**Hand-over after the visit to the telerobotics lab**

They steer a robot hand from a distance and want their operators to feel what it touches. They need a hand exoskeleton glove for the right hand. It reads the wearer's hand, holds the digits back when the robot hand meets something, and can open them.

**What it must do**
- Read every bending joint of fingers and thumb, the spread of the fingers, and the wrist both ways. The thumb's root must stay free but need not be read.
- Hold back 8 N at each fingertip, and open a full fist within 1.5 s.
- Let the wearer make a fist, bend the wrist 50° up and down and 15° to each side, and move freely when nothing is touched. Palm and finger pads stay clear.
- Have solid stops against bending a finger backwards, and a stop button that ends all force while the readings go on.

**Limits**
- It is built on a size 9 work glove, and must adapt to knuckles up to 5 mm further forward.
- At most 300 g on the hand. A tether is accepted if the hand can work half a metre from the bench.
- Whatever stands on the bench gets 210 x 120 mm, 90 mm high.
- Supply is 12 V and 56 W through their 5.5 x 2.1 mm barrel plug. Their computer connects by USB-C.

**Use**
Dry, indoor laboratory. Contacts come and go within seconds. Operators differ, and a technician looks after the gloves.

**Business**
Twenty a year, at a middle price for a research tool. Our maker builds small batches of robotics hardware. There is no money for moulds or dies, and fitting is done by hand at one bench.

**Design reasoning**

**Five motors, and where they can sit**

The force sets the layout. From the knuckle to the pad of the middle finger is about 94 mm, so 8 N there asks 0.75 N m at the knuckle. A 12 V gear servo rated at 0.98 N m weighs 55 g with its horn. Five on the hand take 275 g of the 300 g allowed, before there is any glove. So the motors go into a box on the bench and pull through sheaths.

One motor a joint would mean fourteen. Two rows of seven at 30 mm pitch, each about 80 mm deep with its sheath ends, need 210 x 160 mm of bench, and I have 210 x 120. I use one tendon a digit, run along its back. It only opens the digit or resists it; the wearer does the shutting and shares the travel among the joints.

A 12.6 mm winding radius turns 0.98 N m into 78 N. The tendon's lever at the knuckle falls from about 17 mm straight to 11 mm at 90°. A fist takes about 64 mm of tendon, and 45 rpm winds 59 mm/s.

**Friction works both ways**

I take friction as 0.1 over every bend, and allow 200° in a finger's sheath and 280° in the thumb's. When the servo opens a finger, 260° of bends leave 49 N at the knuckle. When the wearer shuts the hand against a held servo, friction adds. The controller cuts the servos at 90 N in the box, and 515° of bends up to the tip of a fist make that 221 N. This is the load for everything at the fingertip.

A weak link in the tendon is tempting, but it would have to survive those 221 N. A stalled servo makes 233 N at the spool, of which the same 260° leave 148 N at the knuckle and less at the tip, so the link would not part when needed. Protection therefore sits in the box: a torque limit of 0.98 N m, a load cell behind each sheath, a watchdog, a fast electronic cut-off and a fuse for each servo, and the stop button. Each sheath rests on a 22 N/mm spring ahead of its cell. After 4.7 mm the ferrule's collar lands on the tray, at about 111 N, and shields the cell.

The tendon is 0.6 mm UHMWPE braid of 600 N. Its end is spliced back, knotted and crimped in a 4 mm copper sleeve. The sleeve bears on 10.9 mm² of the tip saddle: 221 / 10.9 = 20 MPa. A leather thimble inside the glove takes the pull on to the fingertip and leaves the pad open behind its cap.

For free motion each spool turns 308° on its hub, which is over 67 mm of tendon. A spiral spring of 14 to 25 N mm keeps it wound with 1 to 2 N.

**Reading joints that have no room beside them**

Tendon length can't tell three joints apart, and there is no space for pivots between fingers. So over each of the fourteen bending joints a crank and an arch close a four-bar loop, with the wearer's own joint as the fourth pivot. A ring magnet in the crank's foot turns beside a Hall chip on a 12 x 7 mm board. Pins are 2 mm, pressed into forks and running in 2.1 mm reamed tongues.

The loops should carry no tendon pull. At each finger's knuckle the saddle therefore butts on a swivel's front, 0.4 mm away when straight, which is 1° of travel. Further out the eyelets in the saddles' keels meet each other.

The swivel also gives the finger's spread, 15° to each side, with its own magnet and board. It stands on a nose whose two 2.5 mm rods slide in the knuckle block. A printed spacer between nose and block sets the hand's length, from 2 mm shorter to 6 mm longer than size 9.

**Where the thrust goes**

Each sheath pushes forward with what its tendon pulls back. If the sheaths ended on the forearm, bare tendons would cross the wrist about 30 mm above its axis, and 50° of nod would change their length by 26 mm. So the finger sheaths end in the knuckle blocks on a dorsal plate. The plate's heel is sewn with 24 stitches to a leather wrap that wedges on the heel of the hand. The thumb's sheath ends on its base saddle, which a cord bridle ties to the same wrap and leaves free to move.

With all five at the trip the thrust is 4 x 128 + 147 = 659 N. The wrap's hook closure has 8.4 cm² at 25 N/cm², so 210 N. I estimate its hoop tension at 153 N, still to be tested.

**The wrist only gets followed**

One crank over the wrist would read the nod, but the swing would shear it. I pivot two bronze wishbones on each other. The front one rocks on two trunnions in the plate's horns and reads the nod; the pin between them reads the swing. The rear one's yoke slides on a 3 x 80 mm rod beside the forearm, on the little finger's side, through a spherical bearing, so the wrist stays free.

**Making twenty**

Without moulds, links, saddles and knuckle parts are printed in PETG, and their pivots are reamed in jigs. I lay the links so that fork faces print upright. Plate, bracket, yoke, trunnions, spools, hubs and tray are sintered PA12, since the first three have no flat face to print on, and powder holds up the spools' grooves and the tray's barrels. Wishbones, lid, retainer, clamps and foam pads are cut by laser; link pins, the wrist pin, thumb screws and ferrules are turned. Servos, load cells, eyelets, rods, magnets and the glove are bought. The laser leaves the lid's edge sharp, so the lid is deburred before it is anodised.

**Leads, assembly, service**

The twenty boards hang on seven four-core leads: one a digit and one for each wrist axis. Four chip addresses suffice, because a collector board on the plate gives each lead its own channel. One braided lead goes on to the box. The cores are soldered from the boards' outer faces, so a lead over the joints beyond a finger's knuckle can be changed without driving out a pin.

Thimbles and straps are sewn in first, then plate, collector board, knuckle units and bracket go on. The chains of saddles are stitched on, the wishbones are screwed down, and the tendons are threaded from the finished box and crimped last.

**Check against the brief**

- Readings: met, 14 bends, 4 spreads and 2 wrist axes.
- Holding back 8 N: met. At the worst place, a middle finger at 90° of knuckle, 78 N x 11 mm / 94 mm gives 9 N even without friction.
- Opening a fist in 1.5 s: 64 / 59 = 1.1 s, met without load. The opening push at that same place is under 6 N after friction. Against a hand that resists up to the torque limit, a third of stall, the servo slows to about 30 rpm: 64 / 40 = 1.6 s, missed. That needs a faster servo, or the lab's word that the time is meant for a relaxed hand.
- Wrist: laid out for 60° of nod and 20° of swing, met for each alone; both extremes together are to be tested. Fist: 90°, 100° and 70°, met with the fingers nearly unspread; spread fingers can touch at 90°.
- Free motion, the thumb's root included: to be tested.
- Backward stops: present at every bending joint, 1° past straight at the finger knuckles. On the shared tip saddle the middle finger's end joint would have up to about 8°, so that finger has a tip saddle of its own. Its keel is 1.5 mm longer, which leaves the eyelets 0.3 mm apart when straight, about 1° of travel. The end joints of index and ring finger have about 3°. To be tried with wearers.
- Stop button: it cuts the servo rail and leaves the logic on, so the readings go on; that half is met. Not quite all force ends: the spiral springs keep 1 to 2 N on the tendons at the box, which friction makes up to 5 N at the tip of a shutting fist, and a hand that shuts may have to turn a slack servo back through its gears. That drag is to be tested. Free motion needs the springs, so I ask the lab whether their pull may stay.
- Palm and pads: met only in part. The thimbles' 1 mm leather wraps the last 9 to 10 mm of each digit, pad side included; behind that the pads are clear. The palm's heel carries the wrap's 1.2 mm of leather, and 2.4 mm where its ends overlap outside the cuff. Pull and thrust need the leather there, so I ask the lab whether they accept it.
- Fit: 6 mm forward for 5 asked, met.
- Mass on the hand: about 230 g estimated, to be weighed.
- Reach: 0.65 m, met. Every extra bend of the tether costs pull.
- Bench room: 182 x 103 x 77 mm over ears, gland and button, met without the plugs. The limits leave 37 mm beside the barrel socket and 39 mm ahead of the USB-C window, to be compared with the lab's own plugs.
- Supply: not shown yet. 12 V x (4.5 + 0.1) A and 0.5 W for the sensors make 55.7 W with all five servos at their torque limit. That leaves only 0.3 W for the converter's loss and the servos' spread, so the draw is to be measured, and if it is over, the controller must cap the five servos' sum. A limit of 1.1 N m would draw 5.1 A, 63 W in all, and ask for a 6 A supply, so the limit is the rated 0.98 N m. Barrel socket and USB-C window are there.
- Price: not costed.

Weak spots for now:
- I estimate that the wrap presses with 50 kPa when all five servos pull at their rating, still to be tested. That is fit for seconds, not minutes, so the controller eases a lasting pull; after how many seconds, up to the trip's 659 N, is to be tested.
- The load cells sit in the box, so the controller allows for friction, and knows the force at the finger only as well as it knows the friction.
- If torque limit and trip both fail, a servo can put about 2.6 N m on a knuckle until its supply opens. Fuse and stop button are slow for that, so each servo's supply also runs through a fast electronic cut-off on the controller board, which works without the processor. Its current is still to be set by test.
- Missed: there are slivers of 0.42 mm in the dorsal plate and 0.30 mm in the knuckle nose and two of the proximal saddles, too thin to count on in print. How to thicken or clear each one without taking room from the boards, leads and tendons is still to be worked out.

The model below still has these slivers. I release it only when they are gone, the tests named above are passed, a resisting fist opens within 1.5 s or the lab has confirmed that the time is meant for a relaxed hand, and the lab has accepted both the springs' pull and the leather in the palm and round the fingertips.

design.py (build123d, millimetres) builds the pieces and their assembly, and ends with product, the parts list, where each made piece names the folder of its shop programs. Its other words: bodies: what moves as one, the first standing still; joins: how the copies of a body hold; joints: a tree, each at 0 in the pose drawn; flexible: thin and springy; stops: copies that meet at the end of a range; loops: pins that close a linkage; couples: gears, screws, belts and cables; springs: their two ends; cables: drawn only; order: each copy with the way it comes from, and how far; show: about six seconds of the product at work; stands: false if it is held, hung or bolted down; mounted: what a wall, door or bench holds; prop: only held or worked on; bends: pressed aside as the other moves; yearly: how many are made in a year; spec: the ratings, loads, sizes and flows of such a product; drives: what moves each axis; tools: tool points with their payload. Part 1 of 4:

FILE: design.py
"""Hand exoskeleton glove, right hand, with its tendon drive box.

Over each of the fourteen bending joints a black crank and an orange arch close a four-bar loop with the wearer's
joint, and a Hall board at the crank's foot reads the angle. One tendon a digit runs along the saddles to a servo
in the drive box, and opens the digit or holds it back, through a sleeve crimped on at the fingertip. The sheaths' thrust
goes from the dorsal plate into a wrap on the heel of the hand. Two bronze wishbones only follow the wrist, and read
its swing and its nod.
"""

import functools
import math
from collections import defaultdict, namedtuple

from build123d import *


# ---- The hand: x toward the fingers, y toward the thumb, z out of the back, origin in the wrist
HAND = Pos(5, -16, 97) * Rot(0, 0, 163)
Digit = namedtuple("Digit", "knuckle yaw pitch roll spread bends lengths tip_lug")
FINGERS = {  # the rolls step evenly, so that the fingers shut side by side
    "index": Digit((98, 33, 9), 5, 4, 12, 13, (11, 25, 31), (45, 26, 24), 6),
    "middle": Digit((102, 8, 21), 5, 2, 5, -9, (9, 18, 33), (49, 28, 26), 5),
    "ring": Digit((92, -19, 22), -6, 2, -2, -8, (14, 5, 53), (45, 26, 24), 6),
    "little": Digit((82, -42, 8), -14, 0, -9, -14, (28, 6, 20), (38, 23, 22), 8.5),
}
THUMB = Digit((60, 52, -22), 38, -24, 93, 0, (4, 6), (33, 34), 10)
METACARPAL = 45  # from the thumb's root to its knuckle
FINGER_RANGES, THUMB_RANGES = (90, 100, 70), (55, 80)
SPREAD_RANGE, ROOT_RANGE, WRIST_RANGE = 15, 22.5, 20  # to each side
NOD_RANGE = (-60, 60)  # up and down

# ---- Glove, size 9. It is one knit, drawn as a segment for each bone of the hand
KNIT = 1
KNUCKLE_R = 11.6
PROXIMAL, MIDDLE, DISTAL = (11, 0.02), (10, 0.03), (9.2, 0.03)  # radius at the joint, and its loss a mm
THUMB_BASE, THUMB_PROXIMAL, THUMB_DISTAL = (12.2, 0.015), (11.5, 0.025), (10.7, 0.025)
# Sections: x, centre y, centre z, half width, half height, droop of both edges, lead of the thumb side
PALM_ROWS = [(20, 0, -1, 29, 22, 0, 0), (27, 0, -1.5, 31, 23, 1, 0), (35, 0, -2, 33, 24, 2, 0), (50, -1, 2, 37, 23, 6, 1), (65, -2, 10, 41, 21, 12, 4),
             (80, -1, 16, 44, 17, 15, 7), (90, 0, 19, 44, 13, 15, 9), (95, 0, 19, 41, 10, 14, 9), (98, 1, 19, 34, 4, 10, 7)]
# The ball of the thumb and the fold toward the index finger: x between the two, y from the index finger to the thumb
THENAR = Pos(15, 14, 0) * Rot(0, 0, 27) * Rot(0, 7, 0) * Rot(-48, 0, 0)
THENAR_ROWS = [(-6, -2, -7, 13, 15, 0, 0), (3, 0, -7, 18, 18, 0, 0), (14, 0, -5, 23, 21, 1, 0), (27, 1, -2, 26, 21, 4, 0), (40, 0, 0, 27, 18, 5, 0),
               (53, -1, 1, 29.5, 13, 4, 0), (62, -2, 0, 31, 8, 3, 0), (65, -2, 0, 29, 4, 2, 0)]
THENAR_CREASE = 17  # behind it the knit stays with the hand
WEB_PATH, WEB_R = [(88, -25, -2), (73, -16, -1), (63, 0, 1), (65, 13, 1), (71, 19, 0)], 7.5
CUFF_ROWS = [(28, -1, 31, 23.5), (1, -1, 30.5, 23), (-3, -4, 32.5, 27), (-48, -4, 32.5, 27)]  # x, centre z, half width, half height
RIB_PITCH, RIB_DEPTH, HEM_W, HEM_T = 4.5, 1, 1.8, 0.6
CREASE_X, HOOD = (-3, -7.5), [(-8, 2), (-14, 5.5)]  # the knit's stretch over the wrist is a hood that slides: x, and how much narrower
# Two straps lie inside the glove. Their ends come out through slits under the wrist, and close there
CLOSURE_X, CUFF_STRAP_X, STRAP_T, STRAP_SLITS = (3, 25), (-44, -29), 1.2, (195, 275)
# The wrist strap is a shaped wrap that doesn't stretch: the sheaths' thrust wedges it on the heel of the hand and the ball of the thumb
WRAP_ROWS = [(2, 0, -1, 29.5, 22, 0, 0), (27, 0, -1, 30, 22.4, 0, 0), (35, 0, -2, 32.6, 23.4, 2, 0), (47, -0.8, 1, 35.3, 22.3, 5, 0.8)]
GORE_X, GORE_GAP, THUMB_ROOT_X = 34, 2.2, 21  # its gore round the thumb lies between the skin and the thumb's cables, which run in the gap under the knit
THIMBLE_T, THIMBLE_L, THUMB_THIMBLE_L, THIMBLE_TONGUE_Z = 1, 15, 18, 3.5  # inside each fingertip
FOREARM_ROWS = [(-27, 0, -4, 29.2, 23.7, 0, 0), (-36, 0, -4, 29.2, 23.7, 0, 0), (-44, 0, -4, 29.2, 23.7, 0, 0), (-60, 1, -6, 31.5, 26, 0, 0), (-78, 3, -8.5, 33.5, 28.5, 0, 0),
                (-96, 5, -10.5, 35.5, 31, 0, 0), (-114, 6.5, -12.5, 37.5, 33.5, 0, 0), (-132, 8, -14.5, 40, 36, 0, 0), (-150, 9, -16, 42, 38, 0, 0)]

# ---- Pivots: pins that run in the tongues, each pressed into its fork up to its head, with a knurl under the head
PIN_D, PIN_L, PIN_KNURL, SPREAD_PIN_L, PIN_CHAMFER = 2, 8, 1.6, 10, 0.2
PIN_HEAD_D, PIN_HEAD_H = 3, 0.5
PRESS_D, GLUE_D, RUN_D, LEAD_IN = 1.98, 2.05, 2.1, 0.3  # reamed
TONGUE, FORK, LINK_W = 4, 4.4, 8.4
EYE_R = 2.8
MAGNET_D, MAGNET_H, MAGNET_BORE, MAGNET_SEAT = 4, 1.5, 2.5, 4.2  # a diametric ring magnet on a shoulder at each sensed pivot, clear of the pin

# ---- Links
LONG_CRANK, SHORT_CRANK, CRANK_W, CRANK_THROAT = 18.5, 15, 6.2, 8
KNUCKLE_ARCH, FINGER_ARCH, THUMB_ARCH = 26.5, 24, 27  # between the pins
KNUCKLE_ARCH_R, ARCH_R, ARCH_THROAT, ARCH_ROOF = 25, 31, 4, 4.4
FOLD = 24  # the least angle between a crank and its arch
STOP_ROOM_L, STOP_ROOM_TOP = 8, 1.5  # in the knuckle arch's fork, for the swivel's stop in a fist
WEB_RELIEF, WEB_SLOPE = 1.4, 23  # a crank's web clears the tendon of a shut finger
BELLY_WALL, BELLY_RAMP = 1.4, (8, 16)  # an arch is hollow where the next saddle's beak swings in

# ---- Saddles; pivots as (x, z) from the joint behind them, or from the one ahead where x is negative
SADDLE_T, SADDLE_W, SADDLE_LAND, STITCH_D = 1.6, 15, 0.7, 1.2  # the shell has a land in place of a feather edge
HOUSING_L, HOUSING_TOP = 14, 4.5
KNUCKLE_LUG, MCP_FOOT = (-1, 25), (12.5, 20)
PIP_FOOT_BACK = 7  # the second crank stands this far behind the middle joint
MIDDLE_LUG, DIP_FOOT, TIP_LUG_Z = (8, 20), (17.5, 18), 18
THUMB_MCP_FOOT, THUMB_LUG, THUMB_IP_FOOT, THUMB_TIP_LUG_Z = (-8, 19), (16, 21), (26, 18.5), 18
# The tendon's guides reach up to each joint, so that it stays off the knuckles of a fist and the keels butt just past straight
TENDON_D, GUIDE_D, GUIDE_DROP, GUIDE_ROOF = 0.6, 1.45, 3.3, 1.8
EYELET_D, EYELET_L, EYELET_BORE, EYELET_FLANGE_D, EYELET_FLANGE = 1.4, 8, 1, 2.6, 0.4  # the tendon runs on a polished eyelet in each mouth, whose long shank keeps it from tilting
BEAK_X, SHORT_BEAK_X, PIP_GUIDE_Z, DIP_GUIDE_Z, TIP_GUIDE_Z, THUMB_TIP_GUIDE_Z = 1.2, 0.2, 16.4, 12.8, 12, 13.5
LONG_TIP_BEAK_X = -1.3  # the middle finger's end joint lies further ahead of its middle saddle, so the keel reaches back to it
TIP_SPAN, THUMB_SPAN_X, THUMB_TIP_SPAN, SHEATH_BOSS_L = (3, 15), 9, (6, 23), 8
SLEEVE_D, SLEEVE_SEAT, END_CAP_L, END_CAP_DEPTH = 2.5, 2.6, 5, 4.4  # a sheath's end cap
SHEATH_D = 1.6
CRIMP_D, CRIMP_SEAT, CRIMP_L = 4, 4.4, 4  # a tendon's stop sleeve bears on the whole width of the tip saddle's keel
# A bridle ties the thumb's base saddle to the wrist strap. It slides round a bollard in the saddle's boss: radius, and centre from the sheath's mouth
BRIDLE_D, BRIDLE_WAY, BOLLARD_R, BOLLARD_AT = 1, 1.3, 6, (1.2, 0, -2)
WIRE_D, CORE_D, WIRE_WAY, WIRE_SQUEEZE, WIRE_ROOM = 1.4, 0.4, 1.6, 0.2, 1.7  # a sensor lead: four AWG 32 cores in a silicone jacket, as a JST SH contact takes them
# A lead's jacket is held with peelable silicone in a spout, which stands outside the crank's sweep and ends beyond its cheek
SPOUT_D, SPOUT_Y, SPOUT_AHEAD, SPOUT_BEHIND, SPOUT_AHEAD_DROP, SPOUT_DROP = 3.1, 4.6, 5.8, 5.2, 1, 0.5

# ---- Hall boards at twenty sensed pivots: one layout, and a chip with another I2C address for each place on a lead
HALL_BOARDS = {"Hall board": "A", "Hall board B": "B", "Hall board C": "C", "Hall board D": "D"}
HALL_L, HALL_W, HALL_T, HALL_R, HALL_HOLE = 12, 7, 0.8, 1, 2.6
HALL_PADS_X, HALL_CHIP_X, HALL_ROOM, HALL_CHIP_ROOM, HALL_ROOM_W = -4.5, 3.7, 1.6, 1.9, 3.8
# A lead's cores come out through a notch in the board's end, and are soldered from its outer face: leads go in last, and are changed with all else in place
HALL_NOTCH_X, HALL_NOTCH_W, SOLDER_ROOM = -5.4, 2.2, 0.4

# ---- Knuckle units, measured from the finger's knuckle joint
SKIN_Z, PAD_T, SLAB_T = 12, 2, 3
PAD_X, PAD_W, PAD_STITCHES = (-46, -28), 13, ((-43, -31), (-4.6, 4.6))
BLOCK_X, BLOCK_W, BLOCK_Z = (-55, -31), 16, SKIN_Z + PAD_T + SLAB_T
BLOCK_TOP, BLOCK_WALL_TOP, UNIT_LIFT, UNIT_DRAW = 23, 28, 2.5, 9  # a unit lifts off its peg, and is drawn forward from under the horns
BLOCK_SCREW, BLOCK_SEAT_Z, BLOCK_PEG, PEG_D = (-45, -1.4), 24, (-35, -1.4), 4
BLOCK_GUIDE, BLOCK_WIRE = (2, 19.2), (-5, 24.4)  # y, z of the tendon and the sensor lead
ROD_D, ROD_Y, ROD_Z, ROD_X, ROD_L = 2.5, 5.6, 19.4, -12.5, 35
ROD_SEAT, ROD_RUN, ROD_BORE = 2.55, 2.6, 19
LOCK_X, LOCK_D, LOCK_TOP, LOCK_COLLAR = -38, 6.4, 24, 3  # the collar takes a knock on the thumb screw
LOCK_WINDOW = 3.6, 1.6  # in the collar's side, where the screw's seat is seen
SPREAD_X, SWIVEL_Z, SWIVEL_R, CHANNEL_W = -10, 20.6, 3.4, 7.4  # the spread pivot under its cap
KNUCKLE_STOP_GAP, KNUCKLE_STOP_H = 0.4, 3  # the proximal saddle butts on the swivel's stop 1 degree past straight, at any spread
NOSE_X, NOSE_Z, NOSE_TOP = (-19, -6), 16.4, 24.8
# The tendon passes under a steel pin behind the spread axis, and fans out over a second in the lip
THROAT_Z, LIP_R, LIP_TOP, LIP_ROUND, LIP_FAN = 15.1, 14, 17.7, 1, 8.8
THROAT_PIN, LIP_PIN, CROSS_PIN_L = (-13, THROAT_Z + (PIN_D + TENDON_D) / 2), (2, 16), 12
LIP_GUIDE = LIP_PIN[0] + PIN_D / 2, LIP_PIN[1] + (PIN_D + TENDON_D) / 2
SPINE_X, SPINE_W, SPINE_Z = -28, 8.4, 17.6
CAP_T, CAP_SCREW_Y, SPREAD_PIN_Z = 1.6, 5.9, 16.8
CLAMP_X, CLAMP_L, CLAMP_W, CLAMP_T, CLAMP_SCREWS, CLAMP_WIRE_Y = -23, 11, 10, 0.6, [(-2.6, 0.6), (2.6, 0.6)], -2.6
SHORT_TAPPING_L, TAPPING_L, LONG_TAPPING_L = 4.5, 6.5, 9.5
PILOT_D, NYLON_PILOT_D, CLEAR_D, INSERT_D, INSERT_L = 1.9, 1.7, 2.4, 3, 3  # for 2.2 tapping screws and M2
M2, M2_PITCH = 2, 0.4
KNOB_D, KNOB_H, KNOB_SHANK, KNOB_PILOT, RELIEF_D, RELIEF_W = 4, 6, 4.5, 0.9, 1.5, 0.8
KNOB_SOCKET, KNOB_SOCKET_L = 1.5, 2  # for a hexagon key

# ---- Dorsal plate and collector board
SHELF_X, SHELF_Y, SHELF_Z, SHELF_ARCH = (15, 41), (-18, 19), (17, 26.5), (-1, 34, 24.3)  # its underside is arched: centre z, half width, half height
HEEL_X, HEEL_W = (15, 27), 32  # it stands through the knit on the wrist strap, far enough forward for the hand to bend back
HEEL_STITCHES = [(x, y) for x in (17.5, 21, 24.5) for y in range(-14, 15, 4)]
COLLECTOR_AT, COLLECTOR_L, COLLECTOR_W, COLLECTOR_T = (27.5, 0.5, 28), 26, 34, 1
COLLECTOR_HOLES, COLLECTOR_ROOM, COLLECTOR_CORNER = [(1.3, -3.2), (9, 7.5)], 5.6, 1
COLLECTOR_PLUGS = {"lead": (-8, -13.6, 180), "index": (8.9, 13.6, 0), "middle": (9, 0.7, 90), "ring": (9, -7.2, 90), "little": (0.9, -13.6, 180),
                   "thumb": (1, 13.6, 0), "nod": (-5, -6.2, 90), "swing": (-5, 1.7, 90)}  # side entry: x, y, and the turn of its mouth from +y
# A cable tie binds the leads that cross the wrist to a bar of the plate, ahead of their plugs. The place is on the bar, with y along the leads
TIE_BAR, TIE_BAR_W, TIE_BAR_T, TIE_W, TIE_T, TIE_HEAD, TIE_SQUEEZE = Pos(17, -23, 29) * Rot(10, 0, 0), 5.2, 2.5, 2.5, 1, 3.5, 0.2
TAIL_D = 2.4  # the braided lead's cable, four AWG 28 cores
NEAR_HORN_FOOT, NEAR_HORN_BRACE = ((30, 39), (28, 32), (26, 37)), ((39, 47), (14, 22), (30, 38))
NEAR_HORN_WINDOW = ((40, 42), (26, 30.5), (28.6, 32)), ((30, 36), (20, 22), (28.6, 32))  # the index finger's plug passes it
FAR_HORN, FAR_HORN_END = [((41, 46), (-5, -1.2), (30, 45)), ((31, 35), (-5, -1.2), (45, 48.5))], ((30, 34), (45, 48.5))

# ---- Wrist
BONE_T, BONE_W, BONE_HUB_R = 1, 6.6, 4
BONE_REACH, BONE_SPAN, BONE_KNEE = 24, 21, (14, 8)  # in the flat
BONE_FLAT, BONE_R, BONE_ANGLE = 6, 22, 24  # each arm curves down, this far from the middle
BONE_Z, BONE_GAP, BONE_BORE = 44, 0.5, 2.5
POST_D, POST_L = 7.5, 6
WRIST_PIN_D, HOLDER_H, HOLDER_SPOUT = 2.45, 3.4, 8
CLIP_GROOVE_D, CLIP_GROOVE_W, CLIP_T, CLIP_D = 1.9, 0.55, 0.5, 4.5  # DIN 6799 E clip
# For the nod the front wishbone rocks on two trunnions, and the rear one's yoke slides on a rod through a spherical bearing
NOD_Z, TRUNNION_Y, TRUNNION_D, TRUNNION_BORE = 38, 27.5, 6.6, 4.4
# The rod lies behind the forearm, level with the wrist's axis. The nod takes the ball 44 mm back and 10 forward, so it meets neither end
SLIDE_AT, SLIDE_D, SLIDE_SEAT, SLIDE_L, SLIDE_POST_X, SLIDE_POST_D, SLIDE_CAP_L = (-41, -43, -2), 3, 3.05, 80, (-25, -17), 7, 3
BALL_RING_D, BALL_RING_SEAT, BALL_RING_W, BALL_D, BALL_W, YOKE_BOSS_D = 10, 10.05, 4.5, 7.9, 6, 13.4
BALL_RING_TILT = 12  # the middle of the yoke's pitch, which leaves the bearing 20 degrees to each side
BAND_X, BAND_T, BAND_ENDS = (-45, -27), 3, ((22, 12), (-30, -7))  # y, z where it ends on each side
BRACKET_BODY, BAND_RELIEF = ((-46, -27), (13, 22.5), (14, 24.5)), 3.5  # the near half is cut back for the yoke's arm
YOKE_NEAR_ARM = [((-44, -38.5), (-1, 2), (34, 39)), ((-50, -41), (6, 14), (33, 38)), ((-42, -30), (15, 22), (33, 37))]
YOKE_FAR_ARM = [((-44, -38.5), (-12.5, -11), (35, 41)), ((-33, -27), (-21, -16), (35, 42))]
YOKE_LEG, YOKE_LEG_T = [(-12, 38), (-33, 25), (-43, 3)], 4.5  # y, z of its bow round the cuff, down to the bearing
POST_ROOT, POST_CHEEK = ((-2.5, 2.5), (-2, 2), (-5, -1)), ((-3.5, 6.8), (3.8, 6), (-4, 5))  # from a wishbone's tip
COMB_X, COMB_Z, COMB_YS = -36, 25.6, (-12, -15.5, -19)  # guide holes for three sheaths
LEAD_D, LEAD_AT, CLIP_L, CLIP_SCREW_Y, CLIP_RIB = 6.5, (-7, -48, 21), 13, 7.2, 0.5

# ---- Drive box: x along the row of servos, y from the front wall to the back
BOX_W, BOX_L, BOX_H, BOX_R, BOX_WALL, BOX_FLOOR, LID_T = 159, 81, 56, 3, 1.4, 1.5, 0.8
STATIONS, SERVO_Y, TENDON_Z = [16 + 30 * k for k in range(5)], 44, 7.7
# The Feetech STS3215 case and horn. Each servo hangs horn down, so that the sockets in its back face up
SERVO_W, SERVO_ENDS, SERVO_H, SERVO_SOCKETS_Y, HORN_D, HORN_H, HORN_PCD, M3 = 24.7, (-10.1, 35.1), 32, 14, 20, 3, 14, 3
SERVO_HOLES, SERVO_PILOT, SERVO_SEAT = [(-10.25, 29), (10.25, 29)], 1.6, 2
HORN_HOLES = [(HORN_PCD / 2 * x, HORN_PCD / 2 * y) for x, y in ((1, 0), (0, 1), (-1, 0), (0, -1))]
# A spool turns freely on its hub, and a spiral spring in it winds the tendon in. The hub's dog takes it along, or holds it back
SPOOL_R, SPOOL_FLANGE_R, SPOOL_H, SPOOL_GROOVE, SPOOL_WEB, SPOOL_ROOM_R, SPOOL_EYE_D = 12.3, 13.9, 5.4, 2, 2, 10.2, 1.2
HUB_R, HUB_T, HUB_RIM, ARBOR_D, DOG_ANGLE, SPOOL_PLAY, SHROUD_GAP = 11.2, 3.5, 1, 7, 26, 0.2, 0.4
JOURNAL_D, JOURNAL_SEAT, JOURNAL_RUN, JOURNAL_L, JOURNAL_Z, SINK_D = 3, 3.05, 3.2, 12, 0.6, 6.7
SPIRAL_T, SPIRAL_W, SPIRAL_R, SPIRAL_STEP, SPIRAL_HALVES, SPIRAL_HOOK = 0.2, 3, 3.8, 0.75, 9, 1.2
TENDON_OFFSET, SPOOL_Z, SPOOL_FREE = SPOOL_R + TENDON_D / 2, TENDON_Z - SPOOL_H / 2, 360 - 2 * DOG_ANGLE
HUB_Z = SPOOL_Z + SPOOL_H + SPOOL_PLAY
SERVO_Z = HUB_Z + HUB_T + HORN_H
COLUMN_W, COLUMN_L, BARREL_PLAY = 14.8, 30, 0.4
CELL_D, CELL_H, CELL_BORE, CELL_BOSS_D, CELL_BOSS = 10, 4, 2.2, 5, 0.5
# 22 N/mm: the ferrule leaves the retainer at 9 N and meets the barrel's shoulder at 111 N, well over the trip and under the cell's safe overload
SPRING_D, SPRING_WIRE, SPRING_COILS, SPRING_L, SPRING_FREE = 9.4, 1.4, 3.5, 15.5, 15.9
FERRULE_D, FERRULE_H, FERRULE_NOSE_D, FERRULE_NOSE_L, FERRULE_STEM_D, FERRULE_TOP, FERRULE_BORE, FERRULE_TRAVEL = 12, 3, 4.5, 8, 6, 9, 1.8, 4.7
RETAINER_L, RETAINER_W, RETAINER_T, RETAINER_SCREWS = 132, 11, 2, (-45, 45)
CONTROLLER_AT, CONTROLLER_L, CONTROLLER_W, CONTROLLER_T, CONTROLLER_CORNER = (BOX_W / 2, 17.5, 17.5), 154, 30, 1.6, 2
CONTROLLER_HOLES = [(-66, 6), (-6, 6), (54, 6), (-6, -11.5), (54, -11.5)]
LID_EAR_D, LID_SCREWS = 8, [(x, y) for x in (-3, BOX_W + 3) for y in (8, BOX_L - 8)]
BENCH_EAR_D, BENCH_HOLE, BENCH_SCREWS = 11, 4.5, [(-6, BOX_L / 2), (BOX_W + 6, BOX_L / 2)]  # for two M4 screws into the bench
FOOT_D, FOOT_H, FEET = 10, 3, [(x, y) for x in (8, BOX_W - 8) for y in (8, BOX_L - 18)]
LID_VENTS, VENT_D = [(x + dx, SERVO_Y + dy) for x in STATIONS for dx in (-6, 6) for dy in (-4, 5, 23)], 6
GLAND_AT, JACK_AT, STOP_AT, USB_AT = (100, 43), (20, 45), (70, 17), (11.9, 23.5)
GLAND_D, JACK_D, STOP_D = 12, 8, 16  # M12 gland, 5.5 x 2.1 barrel socket, 16 mm panel button
CONTROLLER_PLUGS = {"supply": (70, -5), "stop": (32.5, -5), "lead": (-24, -10.6),
                    **{f"{name} {kind}": (x - CONTROLLER_AT[0] + dx, 11.6)
                       for x, name in zip(STATIONS, [*reversed(FINGERS), "thumb"]) for kind, dx in (("servo", -3), ("cell", 12))}}
# A servo gives its rated 0.98 N m at 0.9 A, and the controller limits it to that, as the supply has 56 W
SERVO_RATED, SERVO_LIMIT, SERVO_SPEED = 980, 980, 270  # N mm, N mm, degrees a second
CELL_TRIP = 90  # N on a load cell, at which the controller cuts the servo rail
# The tendon loses pull in every bend: in its sheath, with the wrist bent, then on eyelet and pins up to the knuckle, and up to the tip of a shut digit
TENDON_FRICTION, SHEATH_BEND, THUMB_SHEATH_BEND, KNUCKLE_BEND, FIST_BEND, THUMB_FIST_BEND = 0.1, 200, 280, 60, 315, 140  # degrees
LIP_BEND = 70  # degrees over the lip's pin in a fist
FINGERTIP_KG = 0.8

# ---- Ways of the cables: (point, heading) in the hand
SHEATH_WAYS = {  # finish, over the hand, along the forearm. They slide in the comb and the sleeve as the wrist moves
    "little": ("#8a5a3a plastic", [((-1, -23, 26.5), (1, -0.19, 0.04))], [((-95, -9.5, 25), (1, -0.17, 0)), ((COMB_X, COMB_YS[2], COMB_Z), (1, -0.08, 0))]),
    "ring": ("#d8d2c4 plastic", [((2.5, -13, 33), (1, 0.09, 0.26))], [((-95, -7.5, 25), (1, -0.17, 0)), ((COMB_X, COMB_YS[1], COMB_Z), (1, -0.02, 0.05))]),
    "middle": ("#c9822b plastic", [((11.5, -1.5, 32.5), (1, 0.31, 0.21))], [((-95, -5.5, 25), (1, -0.16, 0)), ((COMB_X, COMB_YS[0], COMB_Z), (1, 0.03, 0.05))]),
    "index": ("black rubber", [((12, 30.5, 21.5), (1, 0.12, 0.05))], [((-75, 18, 22), (1, 0.2, -0.05)), ((-35, 25, 20.5), (1, 0.14, 0))]),
    "thumb": ("black rubber", [((9, 27, 16.5), (1, 0, -0.45))], [((-75, 19.4, 23), (1, 0.2, -0.03)), ((-20, 28.5, 21), (1, 0.03, -0.04))]),
}
# Over the ball of the thumb its sheath, lead and bridle lie on the wrist strap's gore, under the knit: in at a bound hole, along the gore, and out
SHEATH_UNDER = [((20.5, 30, 7), (0.7, 0.85, -1)), ((23.5, 35.5, 1.5), (0.4, 1, -0.9)), ((28.5, 45.5, -8.5), (0.65, 1, -1))]
LEAD_UNDER = [((30.5, 45, -2), (-0.7, -1, -0.1)), ((26, 36, 3), (-0.2, -1, 1)), ((26.5, 28.5, 12.5), (0.1, -0.5, 1))]
THUMB_ROOT_SLACK = [((43, 62, -0.5), (-0.2, -0.3, 1)), ((40, 57, 4), (-0.7, -1, 0.1))]  # the lead's loop ahead of its hole
# Each leg of the bridle, from the thumb's root: its hole, and its sewn end. The ends lie on an axis of the joint, so its length holds to 0.7 mm in every pose
BRIDLE_LEGS = [[((15, 13, 11), (-1, 0.6, -0.4)), ((-0.5, 18.5, 3), (-1, 0.3, -0.6))], [((15, -12, 9.5), (-1, -0.5, -0.6)), ((4, -17.5, 0), (-0.8, -0.5, -1))]]
BOLLARD_WRAP, KNIT_HOLE_L = 50, 9  # degrees to each side; mm along the cable
LEAD_WAYS = {  # on to the collector
    "index": [((37, 25, 30), (-0.5, -1, 0.1))],
    "middle": [((33.5, 0, 44.5), (-1, 0, -0.2)), ((27, 0.5, 37), (0, 0.1, -1))],
    "ring": [((26, -13, 37.5), (-0.1, 0.9, -1))],
    "little": [((22, -32.5, 30.5), (-0.2, 1, -0.2)), ((24, -24.5, 30), (0.6, 1, 0.1))],
    "thumb": [((27.5, 25.5, 23), (0.1, -0.4, 1))],
    "nod": [((13.5, -11.5, 30.5), (0.1, 1, 0))],
    "swing": [((11, -12.5, 31), (-0.2, 1, 0)), ((12.5, -2.5, 31), (0.6, 1, -0.1))],
    "lead": [],
}
# Loops that end under the cable tie. The swing's is 47 long and needs 39; the braided lead's service loop is 90 long and needs 64 in the wrist's farthest corner
WRIST_LOOPS = {
    "swing": [((4.5, -32, 40), (0.5, -1, -0.8)), ((10, -34.5, 33.5), (0.9, 0.4, -1))],
    "nod": [((17, -40, 36), (-0.7, 0.4, -1))],
    "lead": [((17, -50.5, 13.5), (0.45, -0.7, -1)), ((17.5, -57.5, 8.5), (-0.3, -1, -0.3)), ((13.5, -64, 9), (-1, -0.95, 0.65)), ((7, -66, 15.5), (-0.65, 0.3, 1)), ((15, -38, 28.5), (0.5, 1, 0.1))],
}
# A sensor lead's loop over a joint is 58 to 69 long, and a fist needs 50 to 54
PIP_SLACK, THUMB_SLACK = ((1, -12, 7.5), (-0.1, 0, 1)), ((0.5, -10.5, 4.5), (0.1, -0.3, 1))  # where it rises beside each spout, x away from the joint
MCP_SLACK = [((23, -12.5, 27), (0.2, 0, 1)), ((11.5, -11.5, 36.5), (-1, 0.3, -0.4)), ((9, -6, 21), (-0.9, 0.7, -1))]  # from the joint
LEAD_ON_ARM = [((-128, -23, 14), (1, -0.7, -0.5)), ((-75, -53, 9), (1, -0.2, 0.3))]  # outside the yoke's sweep
BRAID_END_X, TIE_X, TIE_TAIL = 6, 5, (0, -5, 14)  # the braid ends on the forearm under a cable tie, with its tail left on
# The tether gives the hand 0.65 m of reach. It lies in one wide arc from the forearm down to the box, because every bend costs pull
TETHER_D, TETHER_AT, TETHER_R, TETHER_TURN, SLEEVE_TURN, TETHER_LEAD_IN = 12, (-185, 3, 28), 300, 85, 36, 14
TETHER = HAND * Pos(TETHER_AT) * Pos(0, -TETHER_R)
BOX = TETHER * Rot(0, 0, TETHER_TURN + 90) * Pos(TETHER_R - STATIONS[2] - TENDON_OFFSET, TETHER_LEAD_IN, FOOT_H - TETHER.position.Z)


# ======================================================================== features that recur

def block(x, y, z, mode=Mode.ADD):
    """A box between two values on each axis."""
    with Locations((sum(x) / 2, sum(y) / 2, sum(z) / 2)):
        Box(abs(x[1] - x[0]), abs(y[1] - y[0]), abs(z[1] - z[0]), mode=mode)


def rod(start, end, d, mode=Mode.ADD):
    way = Vector(end) - Vector(start)
    add(Solid.make_cylinder(d / 2, way.length, Plane(start, z_dir=way)), mode=mode)


def hole(start, end, d):
    rod(start, end, d, Mode.SUBTRACT)


def led_hole(start, end, d, through=True):
    """A bore with a lead-in chamfer at its mouth, or at both."""
    hole(start, end, d)
    for a, b in [(start, end), (end, start)][:1 + through]:
        add(Solid.make_cone(d / 2 + LEAD_IN, d / 2, LEAD_IN, Plane(a, z_dir=Vector(b) - Vector(a))), mode=Mode.SUBTRACT)


def pivot(x, z, d, width):
    led_hole((x, width / 2, z), (x, -width / 2, z), d)


def about(width):
    return -width / 2, width / 2


def corners(x, y, z, at=Location()):
    return [(at * Pos(a, b, c)).position for a in x for b in y for c in z]


def strut(*ends, mode=Mode.ADD):
    """A straight member that wraps two boxes, each (x, y, z) or (x, y, z, place)."""
    ConvexPolyhedron([corner for end in ends for corner in corners(*end)], mode=mode)


def seat(digit):
    """A digit's knuckle in the hand: x along the digit, z out of its back."""
    return Pos(digit.knuckle) * Rot(0, 0, digit.yaw) * Rot(0, -digit.pitch, 0) * Rot(-digit.roll, 0, 0)


@functools.cache
def hall_room():
    """The recess for a Hall board, with pockets for its chip and its wires on each side of the pin's boss."""
    with BuildPart() as room:
        with BuildSketch():
            RectangleRounded(HALL_L + 0.2, HALL_W + 0.3, HALL_R)
        extrude(amount=HALL_T)
        for side, depth in ((1, HALL_CHIP_ROOM), (-1, HALL_ROOM)):
            block((side * MAGNET_D / 2, side * (HALL_L / 2 - 0.3)), about(HALL_ROOM_W), (HALL_T, HALL_T + depth))
    return room.part


def hall_seat(foot, pads_ahead=False):
    """A Hall board's place in a saddle: flush with the thumb side, parts inward."""
    return Pos(foot[0], TONGUE / 2, foot[1]) * Rot(90, 0, 0) * Rot(0, 0, 180 * pads_ahead)


def spouts(pads_ahead, leads=1):
    """Where the leads of a Hall board leave the far side of its housing, as (x, z) from the pivot."""
    x, drop = (SPOUT_AHEAD, SPOUT_AHEAD_DROP) if pads_ahead else (-SPOUT_BEHIND, SPOUT_DROP)
    return [(x, z) for z in (about(WIRE_WAY + 0.4) if leads > 1 else [-drop])]


def sensor_seat(foot, pads_ahead, leads):
    """In a tongue: the recess for a Hall board, and a spout for each of its leads."""
    ways = [[(foot[0] + x, y, foot[1] + z) for y in (-SPOUT_Y, TONGUE / 2 - HALL_T)] for x, z in spouts(pads_ahead, leads)]
    for way in ways:
        rod(*way, SPOUT_D)
    for way in ways:
        led_hole(*way, WIRE_WAY, False)
    add(hall_room().moved(hall_seat(foot, pads_ahead)), mode=Mode.SUBTRACT)


SPREAD_HALL = Pos(SPREAD_X, 0, SWIVEL_Z - (FORK - TONGUE) / 2) * Rot(180, 0, 0)


# ======================================================================== glove and wearer

def oval(x, y, z, half_width, half_height, droop, lead, less=0.0):
    """A section of the hand across x, arched like the row of knuckles."""
    points = []
    for k in range(16):
        u, v = (math.copysign(abs(f(k * math.pi / 8)) ** (0.85 if droop else 1), f(k * math.pi / 8)) for f in (math.cos, math.sin))
        share = u * (half_width - less) / half_width
        points.append(Vector(x + lead * share, y + half_width * share, z + (half_height - less) * v - droop * share ** 2))
    return Wire([Edge.make_spline(points, periodic=True, parameters=list(range(17)))])


def lofted(rows, less=0.0):
    """The solid through rows; with less, the room inside it, open at the first row and shut at the last."""
    ends = [(rows[0][0] - less, *rows[0][1:]), *rows[1:-1], (rows[-1][0] - less, *rows[-1][1:])]
    return Solid.make_loft([oval(*row, less) for row in ends])


def make_glove_hand():
    with BuildPart() as glove:
        for less, mode in ((0, Mode.ADD), (KNIT, Mode.SUBTRACT)):
            with BuildPart(mode=mode):
                add(lofted(PALM_ROWS, less))
                for at in map(seat, FINGERS.values()):
                    # The metacarpals, flattened under the pads
                    start, end = ((at * Pos(x)).position for x in (sum(PAD_X) / 2, -2 + 2 * less))
                    rod(start, end, 2 * (SKIN_Z + 0.3 - less))
                    with Locations(at * Pos(sum(PAD_X) / 2) * Rot(0, 0, 90)):
                        Sphere(SKIN_Z + 0.2 - less)
                for at in map(seat, FINGERS.values()):
                    with Locations(at):
                        block((BLOCK_X[0] - 3 - less, 20), about(BLOCK_W + 4 + 2 * less), (SKIN_Z - less, 40), Mode.SUBTRACT)
        for at in map(seat, FINGERS.values()):
            hole((at * Pos(-6)).position, (at * Pos(22)).position, 2 * (PROXIMAL[0] - 2 * KNIT))
        hole(*((THENAR * Pos(x, 4, -3)).position for x in (22, 60)), 2 * THUMB_BASE[0])
        block((0, HEEL_X[1] + 0.3), about(100), about(100), Mode.SUBTRACT)
        add(THENAR * thenar_room(), mode=Mode.SUBTRACT)
    return glove.part


@functools.cache
def thenar_room():
    """The ball of the thumb, as far as the wrap reaches."""
    return lofted(THENAR_ROWS, KNIT).split(Plane.YZ.offset(GORE_X + 8), Keep.BOTTOM)


def wrap_core(less):
    """The wrist and the heel of the hand, so far under the knit's outside."""
    return Solid.make_loft([oval(*row, less) for row in WRAP_ROWS], ruled=True)


def knit_holes(at=Location()):
    """Bound holes, where the thumb's cables pass through the knit."""
    thumb_root = at * seat(THUMB) * Pos(-METACARPAL)
    for d, frame, passes in ((SHEATH_D, at, SHEATH_UNDER[::2]), (WIRE_D, at, LEAD_UNDER[::2]), (BRIDLE_D, thumb_root, [leg[0] for leg in BRIDLE_LEGS])):
        for xyz, way in passes:
            hole(*((frame * Pos(Vector(xyz) + Vector(way).normalized() * s)).position for s in about(KNIT_HOLE_L)), d + 0.8)


def make_glove_thenar(side):
    """Its half toward the thumb (1) goes with the thumb, the other (-1) stays with the hand."""
    with BuildPart() as glove:
        add(lofted(THENAR_ROWS))
        add(lofted(THENAR_ROWS, KNIT), mode=Mode.SUBTRACT)
        block((THENAR_CREASE, 80), (0, 50), about(100), Mode.INTERSECT if side > 0 else Mode.SUBTRACT)
        add(THENAR.inverse() * wrap_core(KNIT - 0.2), mode=Mode.SUBTRACT)
        hole((40, side * 12, 0), (70, side * 22, 0), PROXIMAL[0])
        with Locations(THENAR.inverse() * seat(THUMB)):
            block((SADDLES["Thumb base saddle"].span[0], 10), about(SADDLE_W + 0.6), (THUMB_BASE[0] - 4, 30), Mode.SUBTRACT)
        knit_holes(THENAR.inverse())
    return glove.part


def make_glove_web(side):
    """The dipped edge of the fold, in the same two halves."""
    with BuildPart() as glove:
        with BuildLine() as path:
            Spline(WEB_PATH)
        with BuildSketch(Plane(path.line @ 0, z_dir=path.line % 0)):
            Circle(WEB_R)
            Circle(WEB_R - KNIT, mode=Mode.SUBTRACT)
        sweep()
        split(bisect_by=Plane((0, 0, 0), z_dir=(0, side, 0)))
    return glove.part


def cuff_ring(x, less, lag=0):
    a, b = next((a, b) for a, b in zip(CUFF_ROWS, CUFF_ROWS[1:]) if x + lag >= b[0] or b is CUFF_ROWS[-1])
    z, half_width, half_height = (u + (v - u) * min(max((x + lag - a[0]) / (b[0] - a[0]), 0), 1) for u, v in zip(a[1:], b[1:]))
    return Wire([Edge.make_ellipse(half_width - less, half_height - less, Plane((x, 0, z), x_dir=(0, 1, 0), z_dir=(1, 0, 0)))])


def cuff_core(xs, less):
    """The cuff's shape between two places along it, so much narrower."""
    return Solid.make_loft([cuff_ring(x, less) for x in xs], ruled=True)


def wedge(xs, start, end, mode):
    """A sector about the forearm's axis, between two angles from the thumb side."""
    with BuildSketch(Plane.YZ.offset(xs[0]), mode=Mode.PRIVATE) as sector:
        Polygon((0, 0), *(Vector(60, 0).rotate(Axis.Z, a) for a in (start, end)), align=None)
    add(Solid.extrude(Plane.YZ.offset(xs[0]) * sector.sketch_local.face(), (xs[1] - xs[0], 0, 0)), mode=mode)


def make_ribbing(first, last, strap=None, hood=()):
    """A length of the cuff, with two slits for the ends of its strap."""
    steps = 2 * round((first - last) / RIB_PITCH)
    lining = RIB_DEPTH + KNIT
    inside = [first, *(row[0] - 2 for row in CUFF_ROWS[1:3] if last < row[0] - 2 < first), last]
    with BuildPart() as cuff:
        ribs = [cuff_ring(first + (last - first) * k / steps, RIB_DEPTH * (1 - k % 2)) for k in range(steps + 1)]
        add(Solid.make_loft(ribs + [cuff_ring(x, RIB_DEPTH + less) for x, less in hood], ruled=True))
        add(Solid.make_loft([cuff_ring(x, lining, 2 * (x > last or bool(hood))) for x in inside] + [cuff_ring(x, lining + less) for x, less in hood], ruled=True), mode=Mode.SUBTRACT)
        for angle in STRAP_SLITS if strap else ():
            wedge((strap[0] - 0.3, strap[1] + 0.3), angle - 3, angle + 3, Mode.SUBTRACT)
    return cuff.part


def make_glove_cuff():
    """The rear half of the cuff, which ends in an overlocked hem."""
    end = CUFF_ROWS[-1][0]
    with BuildPart() as cuff:
        add(make_ribbing(CREASE_X[1], end, CUFF_STRAP_X))
        with BuildPart():
            add(Solid.make_loft([cuff_ring(end + x, less) for x, less in ((HEM_W, 0), (HEM_W / 2, -HEM_T), (0, 0))], ruled=True))
            add(cuff_core((end + HEM_W, end), RIB_DEPTH + KNIT / 2), mode=Mode.SUBTRACT)
    return cuff.part


def make_glove_crease():
    with BuildPart() as rib:
        add(Solid.make_loft([cuff_ring(x, less) for x, less in zip((CREASE_X[0], sum(CREASE_X) / 2, CREASE_X[1]), (RIB_DEPTH, 0, RIB_DEPTH))], ruled=True))
        add(cuff_core(CREASE_X, RIB_DEPTH + KNIT), mode=Mode.SUBTRACT)
    return rib.part


def make_glove_wrist():
    """The front half of the cuff, with a window where the dorsal plate's heel meets the strap."""
    with BuildPart() as cuff:
        add(make_ribbing(CUFF_ROWS[0][0], CREASE_X[0], CLOSURE_X, HOOD))
        block((HEEL_X[0] - 0.3, CUFF_ROWS[0][0]), about(HEEL_W + 0.6), (10, 30), Mode.SUBTRACT)
        add(THENAR * thenar_room(), mode=Mode.SUBTRACT)
        knit_holes()
    return cuff.part


def make_glove_knuckle():
    with BuildPart() as glove:
        Sphere(KNUCKLE_R, rotation=(0, 90, 0))
        Sphere(KNUCKLE_R - KNIT, rotation=(0, 90, 0), mode=Mode.SUBTRACT)
        block(about(30), about(30), (-15, 0), Mode.SUBTRACT)
    return glove.part


def make_glove_phalanx(shape, length, tip=False, start=None):
    """One joint's length of a glove finger. The knit's stretch over the joint is a hood that slides"""
    r, taper = shape
    with BuildPart() as glove:
        for less, mode in ((0, Mode.ADD), (KNIT, Mode.SUBTRACT)):
            end = length - (r - taper * length) if tip else length + 2
            r0, r1 = r - less, r - less - taper * end
            with BuildSketch() as profile:
                with BuildLine():
                    RadiusArc((-r0, 0), (0, r0), r0)
                    Line((0, r0), (end, r1))
                    if tip:
                        RadiusArc((end, r1), (end + r1, 0), r1)
                    else:
                        Line((end, r1), (end, 0))
                    Line((end + r1 * tip, 0), (-r0, 0))
                make_face()
            revolve(profile.sketch, Axis.X, mode=mode)
        hole((0, 0, 0), (-r, 0, -0.6 * r), 1.5 * r)
        if start:
            split(bisect_by=Plane.YZ.offset(start))
    return glove.part


def make_strap(xs):
    """Inside the cuff all round but under the wrist, where its ends overlap outside."""
    start, end = STRAP_SLITS
    lining = RIB_DEPTH + KNIT
    with BuildPart() as strap:
        add(cuff_core(xs, -2 * STRAP_T))
        wedge(xs, start - 2, end + 2, Mode.INTERSECT)
        add(cuff_core(xs, lining))
        with BuildPart(mode=Mode.SUBTRACT):
            add(cuff_core(xs, 0))
            wedge(xs, start + 2, end - 2, Mode.INTERSECT)
            add(cuff_core(xs, lining + STRAP_T))
    return strap.part


def make_wrist_strap():
    """A cone from the wrist over the heel of the hand, with a gore round the ball of the thumb. Its tongue closes outside the cuff."""
    with BuildPart() as wrap:
        with BuildPart():
            add(THENAR * lofted(THENAR_ROWS, KNIT + GORE_GAP))
            with Locations(THENAR):
                block((GORE_X, 80), about(100), about(100), Mode.SUBTRACT)
        add(wrap_core(KNIT))
        add(wrap_core(KNIT + STRAP_T), mode=Mode.SUBTRACT)
        add(THENAR * lofted([(THENAR_ROWS[0][0] + 2 * STRAP_T, *THENAR_ROWS[0][1:]), *THENAR_ROWS[1:]], KNIT + GORE_GAP + STRAP_T), mode=Mode.SUBTRACT)
        with Locations(THENAR):
            block((GORE_X, 80), (-12, 50), about(100), Mode.SUBTRACT)
        hole(*((seat(THUMB) * Pos(x)).position for x in (THUMB_ROOT_X - METACARPAL - 1, 0)), 2 * THUMB_BASE[0] + 1)
        with BuildPart():
            add(cuff_core(CLOSURE_X, -2 * STRAP_T))
            wedge(CLOSURE_X, STRAP_SLITS[0] - 2, STRAP_SLITS[1] + 2, Mode.INTERSECT)
            add(cuff_core(CLOSURE_X, RIB_DEPTH + KNIT + STRAP_T / 2), mode=Mode.SUBTRACT)
            with BuildPart(mode=Mode.SUBTRACT):
                add(cuff_core(CLOSURE_X, 0))
                wedge(CLOSURE_X, STRAP_SLITS[0] + 2, STRAP_SLITS[1] - 2, Mode.INTERSECT)
    return wrap.part


def fingertip(shape, length):
    """The centre of the round end of a glove's digit, and its radius inside."""
    r, taper = shape
    end = length - (r - taper * length)
    return end, r - KNIT - taper * end


def make_thimble(shape, length, tongue):
    """A cap over the fingertip that takes the tendon's pull. Its tongue lies under all stitches of the tip saddle, and leaves the finger's pad free."""
    r = fingertip(shape, length)[1]
    with BuildPart() as thimble:
        for less, mode in ((0, Mode.ADD), (THIMBLE_T, Mode.SUBTRACT)):
            with BuildSketch() as profile:
                with BuildLine():
                    Polyline((r - less, 0), (-tongue, 0), (-tongue, r - less + shape[1] * tongue), (0, r - less))
                    RadiusArc((0, r - less), (r - less, 0), r - less)
                make_face()
            revolve(profile.sketch, Axis.X, mode=mode)
        block((-tongue, -1), about(3 * r), (-2 * r, THIMBLE_TONGUE_Z), Mode.SUBTRACT)
    return thimble.part


def make_forearm():
    with BuildPart() as arm:
        add(lofted(FOREARM_ROWS))
    return arm.part

# ======================================================================== links

def make_crank(length, sides, relief):
    """Foot at the origin, elbow on x. The thumb-side cheek carries the ring magnet. sides: those of the web that a tendon passes."""
    with BuildPart() as crank:
        with BuildSketch(Plane.XZ):
            with Locations((length / 2, 0)):
                SlotCenterToCenter(length, CRANK_W)
        extrude(amount=LINK_W / 2, both=True)
        with BuildSketch(Plane.XZ):
            Circle(CRANK_THROAT)
            Polygon((length + 4, -4), (length + 4, 4), (length - 7.8, 4), (length - 4.8, 0.8), (length - 4.8, -0.8), (length - 7.8, -4), align=None)
            for side in sides:
                with Locations(Pos(CRANK_THROAT, relief) * Rot(0, 0, side * WEB_SLOPE)):
                    Rectangle(length, CRANK_W, align=(Align.CENTER, Align.MIN if side > 0 else Align.MAX))
        extrude(amount=FORK / 2, both=True, mode=Mode.SUBTRACT)
        # Room for the solder joints on the Hall board
        with BuildSketch(Plane.XZ.offset(-FORK / 2)):
            Circle(CRANK_THROAT)
            Circle(CRANK_W / 2 + 0.2, mode=Mode.SUBTRACT)
        extrude(amount=-SOLDER_ROOM, mode=Mode.SUBTRACT)
        pivot(length, 0, PRESS_D, LINK_W)
        led_hole((0, -LINK_W / 2, 0), (0, LINK_W / 2, 0), PRESS_D, False)
        hole((0, LINK_W / 2 - MAGNET_H, 0), (0, LINK_W / 2, 0), MAGNET_SEAT)
    return crank.part


def make_arch(chord, radius, roofed=False):
    """Elbow tongue at the origin, fork on x. The knuckle arch has a roof that covers its crank."""
    rise = math.sqrt(radius ** 2 - chord ** 2 / 4)
    half = math.degrees(math.asin(chord / 2 / radius))
    with BuildPart() as arch:
        with BuildSketch(Plane.XZ):
            SlotArc(Edge.make_three_point_arc((0, 0), (chord / 2, radius - rise), (chord, 0)), 2 * EYE_R)
        extrude(amount=LINK_W / 2, both=True)
        if roofed:
            with BuildSketch(Plane.XZ):
                with Locations((chord / 2, -rise)):
                    Circle(radius + ARCH_ROOF)
                    Circle(radius + 1, mode=Mode.SUBTRACT)
                    Polygon((0, 0), *(Vector(0, 2 * radius).rotate(Axis.Z, a) for a in (-half - 2, half + 4)), align=None, mode=Mode.INTERSECT)
            extrude(amount=LINK_W / 2, both=True)
        else:
            with BuildSketch(Plane.XZ):
                with Locations((chord / 2, -rise)):
                    Circle(radius + EYE_R - BELLY_WALL)
                Polygon((BELLY_RAMP[0], -1), (chord, -6), (chord, 4), (BELLY_RAMP[1], 4), align=None, mode=Mode.INTERSECT)
            extrude(amount=FORK / 2, both=True, mode=Mode.SUBTRACT)
        # Room for the crank's cheeks, down to the least angle
        with BuildSketch(Plane.XZ) as cheeks:
            with Locations(Rot(0, 0, -FOLD) * Pos(chord / 2, 0)):
                SlotCenterToCenter(chord, CRANK_W + 0.6)
            with Locations(Rot(0, 0, half) * Pos(-1, 0)):
                Rectangle(8, CRANK_W + 0.4)
        for side in (1, -1):
            extrude(cheeks.sketch.moved(Pos(0, side * TONGUE / 2, 0)), LINK_W, dir=(0, side, 0), mode=Mode.SUBTRACT)
        with Locations(Pos(chord, 0, 0) * Rot(0, half, 0)):
            block((-ARCH_THROAT, 6), about(FORK), (-6, EYE_R + 0.4), Mode.SUBTRACT)
            if roofed:
                block((-STOP_ROOM_L, 0), about(FORK), (-6, STOP_ROOM_TOP), Mode.SUBTRACT)
        pivot(0, 0, RUN_D, TONGUE)
        pivot(chord, 0, PRESS_D, LINK_W)
    return arch.part


def make_link_pin():
    with BuildPart() as pin:
        rod((0, 0, 0), (0, 0, -PIN_L), PIN_D)
        chamfer(pin.edges().group_by(Axis.Z)[0], PIN_CHAMFER)
        rod((0, 0, 0), (0, 0, PIN_HEAD_H), PIN_HEAD_D)
    return pin.part


# ======================================================================== saddles

def guide_way(guide):
    """A place in a guide's rear mouth with x along it, and the guide's length."""
    (x0, z0), (x1, z1) = guide
    return Pos(x0, 0, z0) * Rot(0, math.degrees(math.atan2(z0 - z1, x1 - x0)), 0), math.dist(*guide)


def mouths(guide, tip, sheathed):
    """The seats of a guide's eyelets, with z out of the mouth."""
    way, length = guide_way(guide)
    return [way * Rot(0, -90, 0)] * (not sheathed) + [way * Pos(length) * Rot(0, 90, 0)] * (not tip)


def make_saddle(shape, span, guide, feet=(), lug=None, tip=False, sheathed=False):
    """A shell that is stitched to the glove. guide: the tendon's two mouths; feet: (pivot, pads ahead, leads) of each crank; lug: an arch's pivot."""
    r, taper = shape
    x0, x1 = span
    (beak, z0), (_, z1) = guide
    way, length = guide_way(guide)
    along = lambda s: (way * Pos(s)).position
    width = SADDLE_W * r / PROXIMAL[0]
    radius = lambda x: r - taper * x
    cone = lambda more: Solid.make_cone(radius(beak - 1) + more, radius(x1 + 1) + more, x1 - beak + 2, Plane((beak - 1, 0, 0), x_dir=(0, 0, -1), z_dir=(1, 0, 0)))
    with BuildPart() as saddle:
        with BuildSketch():
            with Locations(((x0 + x1) / 2, 0)):
                RectangleRounded(x1 - x0, width, 2)
        extrude(amount=2 * r)
        add(cone(SADDLE_T), mode=Mode.INTERSECT)
        # Sensor housings, rounded so that each crank's web swings past; keel with the tendon's guide; lug
        with BuildSketch(Plane.XZ):
            for (x, z), *_ in feet:
                with BuildSketch(mode=Mode.ADD):
                    with Locations((x, z + HOUSING_TOP)):
                        Rectangle(HOUSING_L, z, align=(Align.CENTER, Align.MAX))
                    with Locations((x, z)):
                        Circle(CRANK_THROAT - 0.25, mode=Mode.INTERSECT)
            Polygon((beak, r / 2), (x1, r / 2), (x1, z1 + GUIDE_ROOF), (beak, z0 + GUIDE_ROOF), align=None)
            if lug:
                x, z = lug
                with Locations(lug):
                    Circle(EYE_R)
                Polygon((x - EYE_R, z), (x - EYE_R, z1), (x1 if tip else x + EYE_R, z1), (x1 if tip else x + EYE_R, z1 + GUIDE_ROOF), (x + EYE_R, z), align=None)
        extrude(amount=TONGUE / 2, both=True)
        if len(feet) == 2:
            # A bridge between the housings, with a trench for the wires from board to board
            (rear, z), (front, _) = feet[0][0], feet[1][0]
            block((rear + HOUSING_L / 2, front - HOUSING_L / 2), (-TONGUE / 2, (LINK_W if front - rear > 1.5 * HOUSING_L else TONGUE) / 2), (r / 2, z + HOUSING_TOP - 2))
            block((rear - HALL_PADS_X, front + HALL_PADS_X), about(WIRE_WAY), (z + 0.6, z + HOUSING_TOP), Mode.SUBTRACT)
        if sheathed:
            block((x0, x0 + SHEATH_BOSS_L - 1.5), about(LINK_W), (r / 2, z0 + 2.5))
            led_hole(along(0), along(END_CAP_L), SLEEVE_SEAT, False)
            with Locations(way * Pos(BOLLARD_AT) * Rot(0, 0, 180)):
                Torus(BOLLARD_R, BRIDLE_WAY / 2, mode=Mode.SUBTRACT)
        if tip:
            rod(along(length - CRIMP_L - 1.5), along(length + LEAD_IN), CRIMP_SEAT + 2.2)
            led_hole(along(length + LEAD_IN), along(length - CRIMP_L), CRIMP_SEAT, False)
        add(cone(0), mode=Mode.SUBTRACT)
        split(bisect_by=Plane.XY.offset(math.sqrt(radius((x0 + x1) / 2) ** 2 - width ** 2 / 4) + SADDLE_LAND))
        hole(along(-1), along(length + 1), GUIDE_D)
        for mouth in mouths(guide, tip, sheathed):
            hole(mouth.position, (mouth * Pos(0, 0, 1)).position, EYELET_FLANGE_D + 0.2)
        if lug:
            pivot(*lug, RUN_D, TONGUE)
        for foot, ahead, leads in feet:
            sensor_seat(foot, ahead, leads)
            led_hole((foot[0], -TONGUE / 2, foot[1]), (foot[0], TONGUE / 2, foot[1]), RUN_D, False)
        for x in (x0 + 2.6, (x0 + x1) / 2, x1 - 2.6):
            for side in (1, -1):
                hole((x, 0, 0), Vector(x, 0, r + 3).rotate(Axis.X, side * 28), STITCH_D)
    return saddle.part


def pip_foot(length):
    return length - PIP_FOOT_BACK, MCP_FOOT[1]


def behind(foot):
    return foot[0] - HOUSING_L / 2


def ahead_of(foot):
    return foot[0] + HOUSING_L / 2


def under(foot, *xs):
    """Places in a guide that runs level under a crank's pivot."""
    return tuple((x, foot[1] - GUIDE_DROP) for x in xs)


def proximal_saddle(finger):
    second = pip_foot(FINGERS[finger].lengths[0])
    span = behind(MCP_FOOT), ahead_of(second)
    return Saddle(PROXIMAL, span, under(MCP_FOOT, *span), ((MCP_FOOT, True, 1), (second, False, 1)))


Saddle = namedtuple("Saddle", "shape span guide feet lug tip sheathed", defaults=((), None, False, False))
THUMB_BASE_SPAN = behind(THUMB_MCP_FOOT) - SHEATH_BOSS_L, ahead_of(THUMB_MCP_FOOT)
SADDLES = {
    "Proximal saddle": proximal_saddle("index"),
    "Long proximal saddle": proximal_saddle("middle"),
    "Short proximal saddle": proximal_saddle("little"),
    "Middle saddle": Saddle(MIDDLE, (MIDDLE_LUG[0] - 4, ahead_of(DIP_FOOT)), ((BEAK_X, PIP_GUIDE_Z), (ahead_of(DIP_FOOT), DIP_GUIDE_Z)), ((DIP_FOOT, False, 1),), MIDDLE_LUG),
    "Tip saddle": Saddle(DISTAL, TIP_SPAN, ((SHORT_BEAK_X, DIP_GUIDE_Z), (TIP_SPAN[1], TIP_GUIDE_Z)), (), (FINGERS["index"].tip_lug, TIP_LUG_Z), True),
    "Long tip saddle": Saddle(DISTAL, TIP_SPAN, ((LONG_TIP_BEAK_X, DIP_GUIDE_Z), (TIP_SPAN[1], TIP_GUIDE_Z)), (), (FINGERS["index"].tip_lug, TIP_LUG_Z), True),
    "Thumb base saddle": Saddle((THUMB_BASE[0] - THUMB_BASE[1] * METACARPAL, THUMB_BASE[1]), THUMB_BASE_SPAN, under(THUMB_MCP_FOOT, *THUMB_BASE_SPAN), ((THUMB_MCP_FOOT, False, 2),), sheathed=True),
    "Thumb saddle": Saddle(THUMB_PROXIMAL, (THUMB_SPAN_X, ahead_of(THUMB_IP_FOOT)), under(THUMB_IP_FOOT, SHORT_BEAK_X, ahead_of(THUMB_IP_FOOT)), ((THUMB_IP_FOOT, False, 1),), THUMB_LUG),
    "Thumb tip saddle": Saddle(THUMB_DISTAL, THUMB_TIP_SPAN, (*under(THUMB_IP_FOOT, BEAK_X), (THUMB_TIP_SPAN[1], THUMB_TIP_GUIDE_Z)), (), (THUMB.tip_lug, THUMB_TIP_LUG_Z), True),
}


def make_proximal_saddle():
    return make_saddle(*SADDLES["Proximal saddle"])


def make_long_proximal_saddle():
    return make_saddle(*SADDLES["Long proximal saddle"])


def make_short_proximal_saddle():
    return make_saddle(*SADDLES["Short proximal saddle"])


def make_middle_saddle():
    return make_saddle(*SADDLES["Middle saddle"])


def make_tip_saddle():
    return make_saddle(*SADDLES["Tip saddle"])


def make_long_tip_saddle():
    return make_saddle(*SADDLES["Long tip saddle"])


def make_thumb_base_saddle():
    return make_saddle(*SADDLES["Thumb base saddle"])


def make_thumb_saddle():
    return make_saddle(*SADDLES["Thumb saddle"])


def make_thumb_tip_saddle():
    return make_saddle(*SADDLES["Thumb tip saddle"])


def make_long_crank():
    return make_crank(LONG_CRANK, (1, -1), WEB_RELIEF)


def make_short_crank():
    return make_crank(SHORT_CRANK, (-1,), -0.2)


def make_knuckle_arch():
    return make_arch(KNUCKLE_ARCH, KNUCKLE_ARCH_R, roofed=True)


def make_finger_arch():
    return make_arch(FINGER_ARCH, ARCH_R)


def make_thumb_arch():
    return make_arch(THUMB_ARCH, ARCH_R)


def make_hall_board():
    with BuildPart() as board:
        with BuildSketch():
            RectangleRounded(HALL_L, HALL_W, HALL_R)
            Circle(HALL_HOLE / 2, mode=Mode.SUBTRACT)
            with Locations((HALL_NOTCH_X - HALL_NOTCH_W / 2, 0)):
                SlotCenterToCenter(HALL_NOTCH_W, HALL_NOTCH_W, mode=Mode.SUBTRACT)
        extrude(amount=HALL_T)
    return board.part
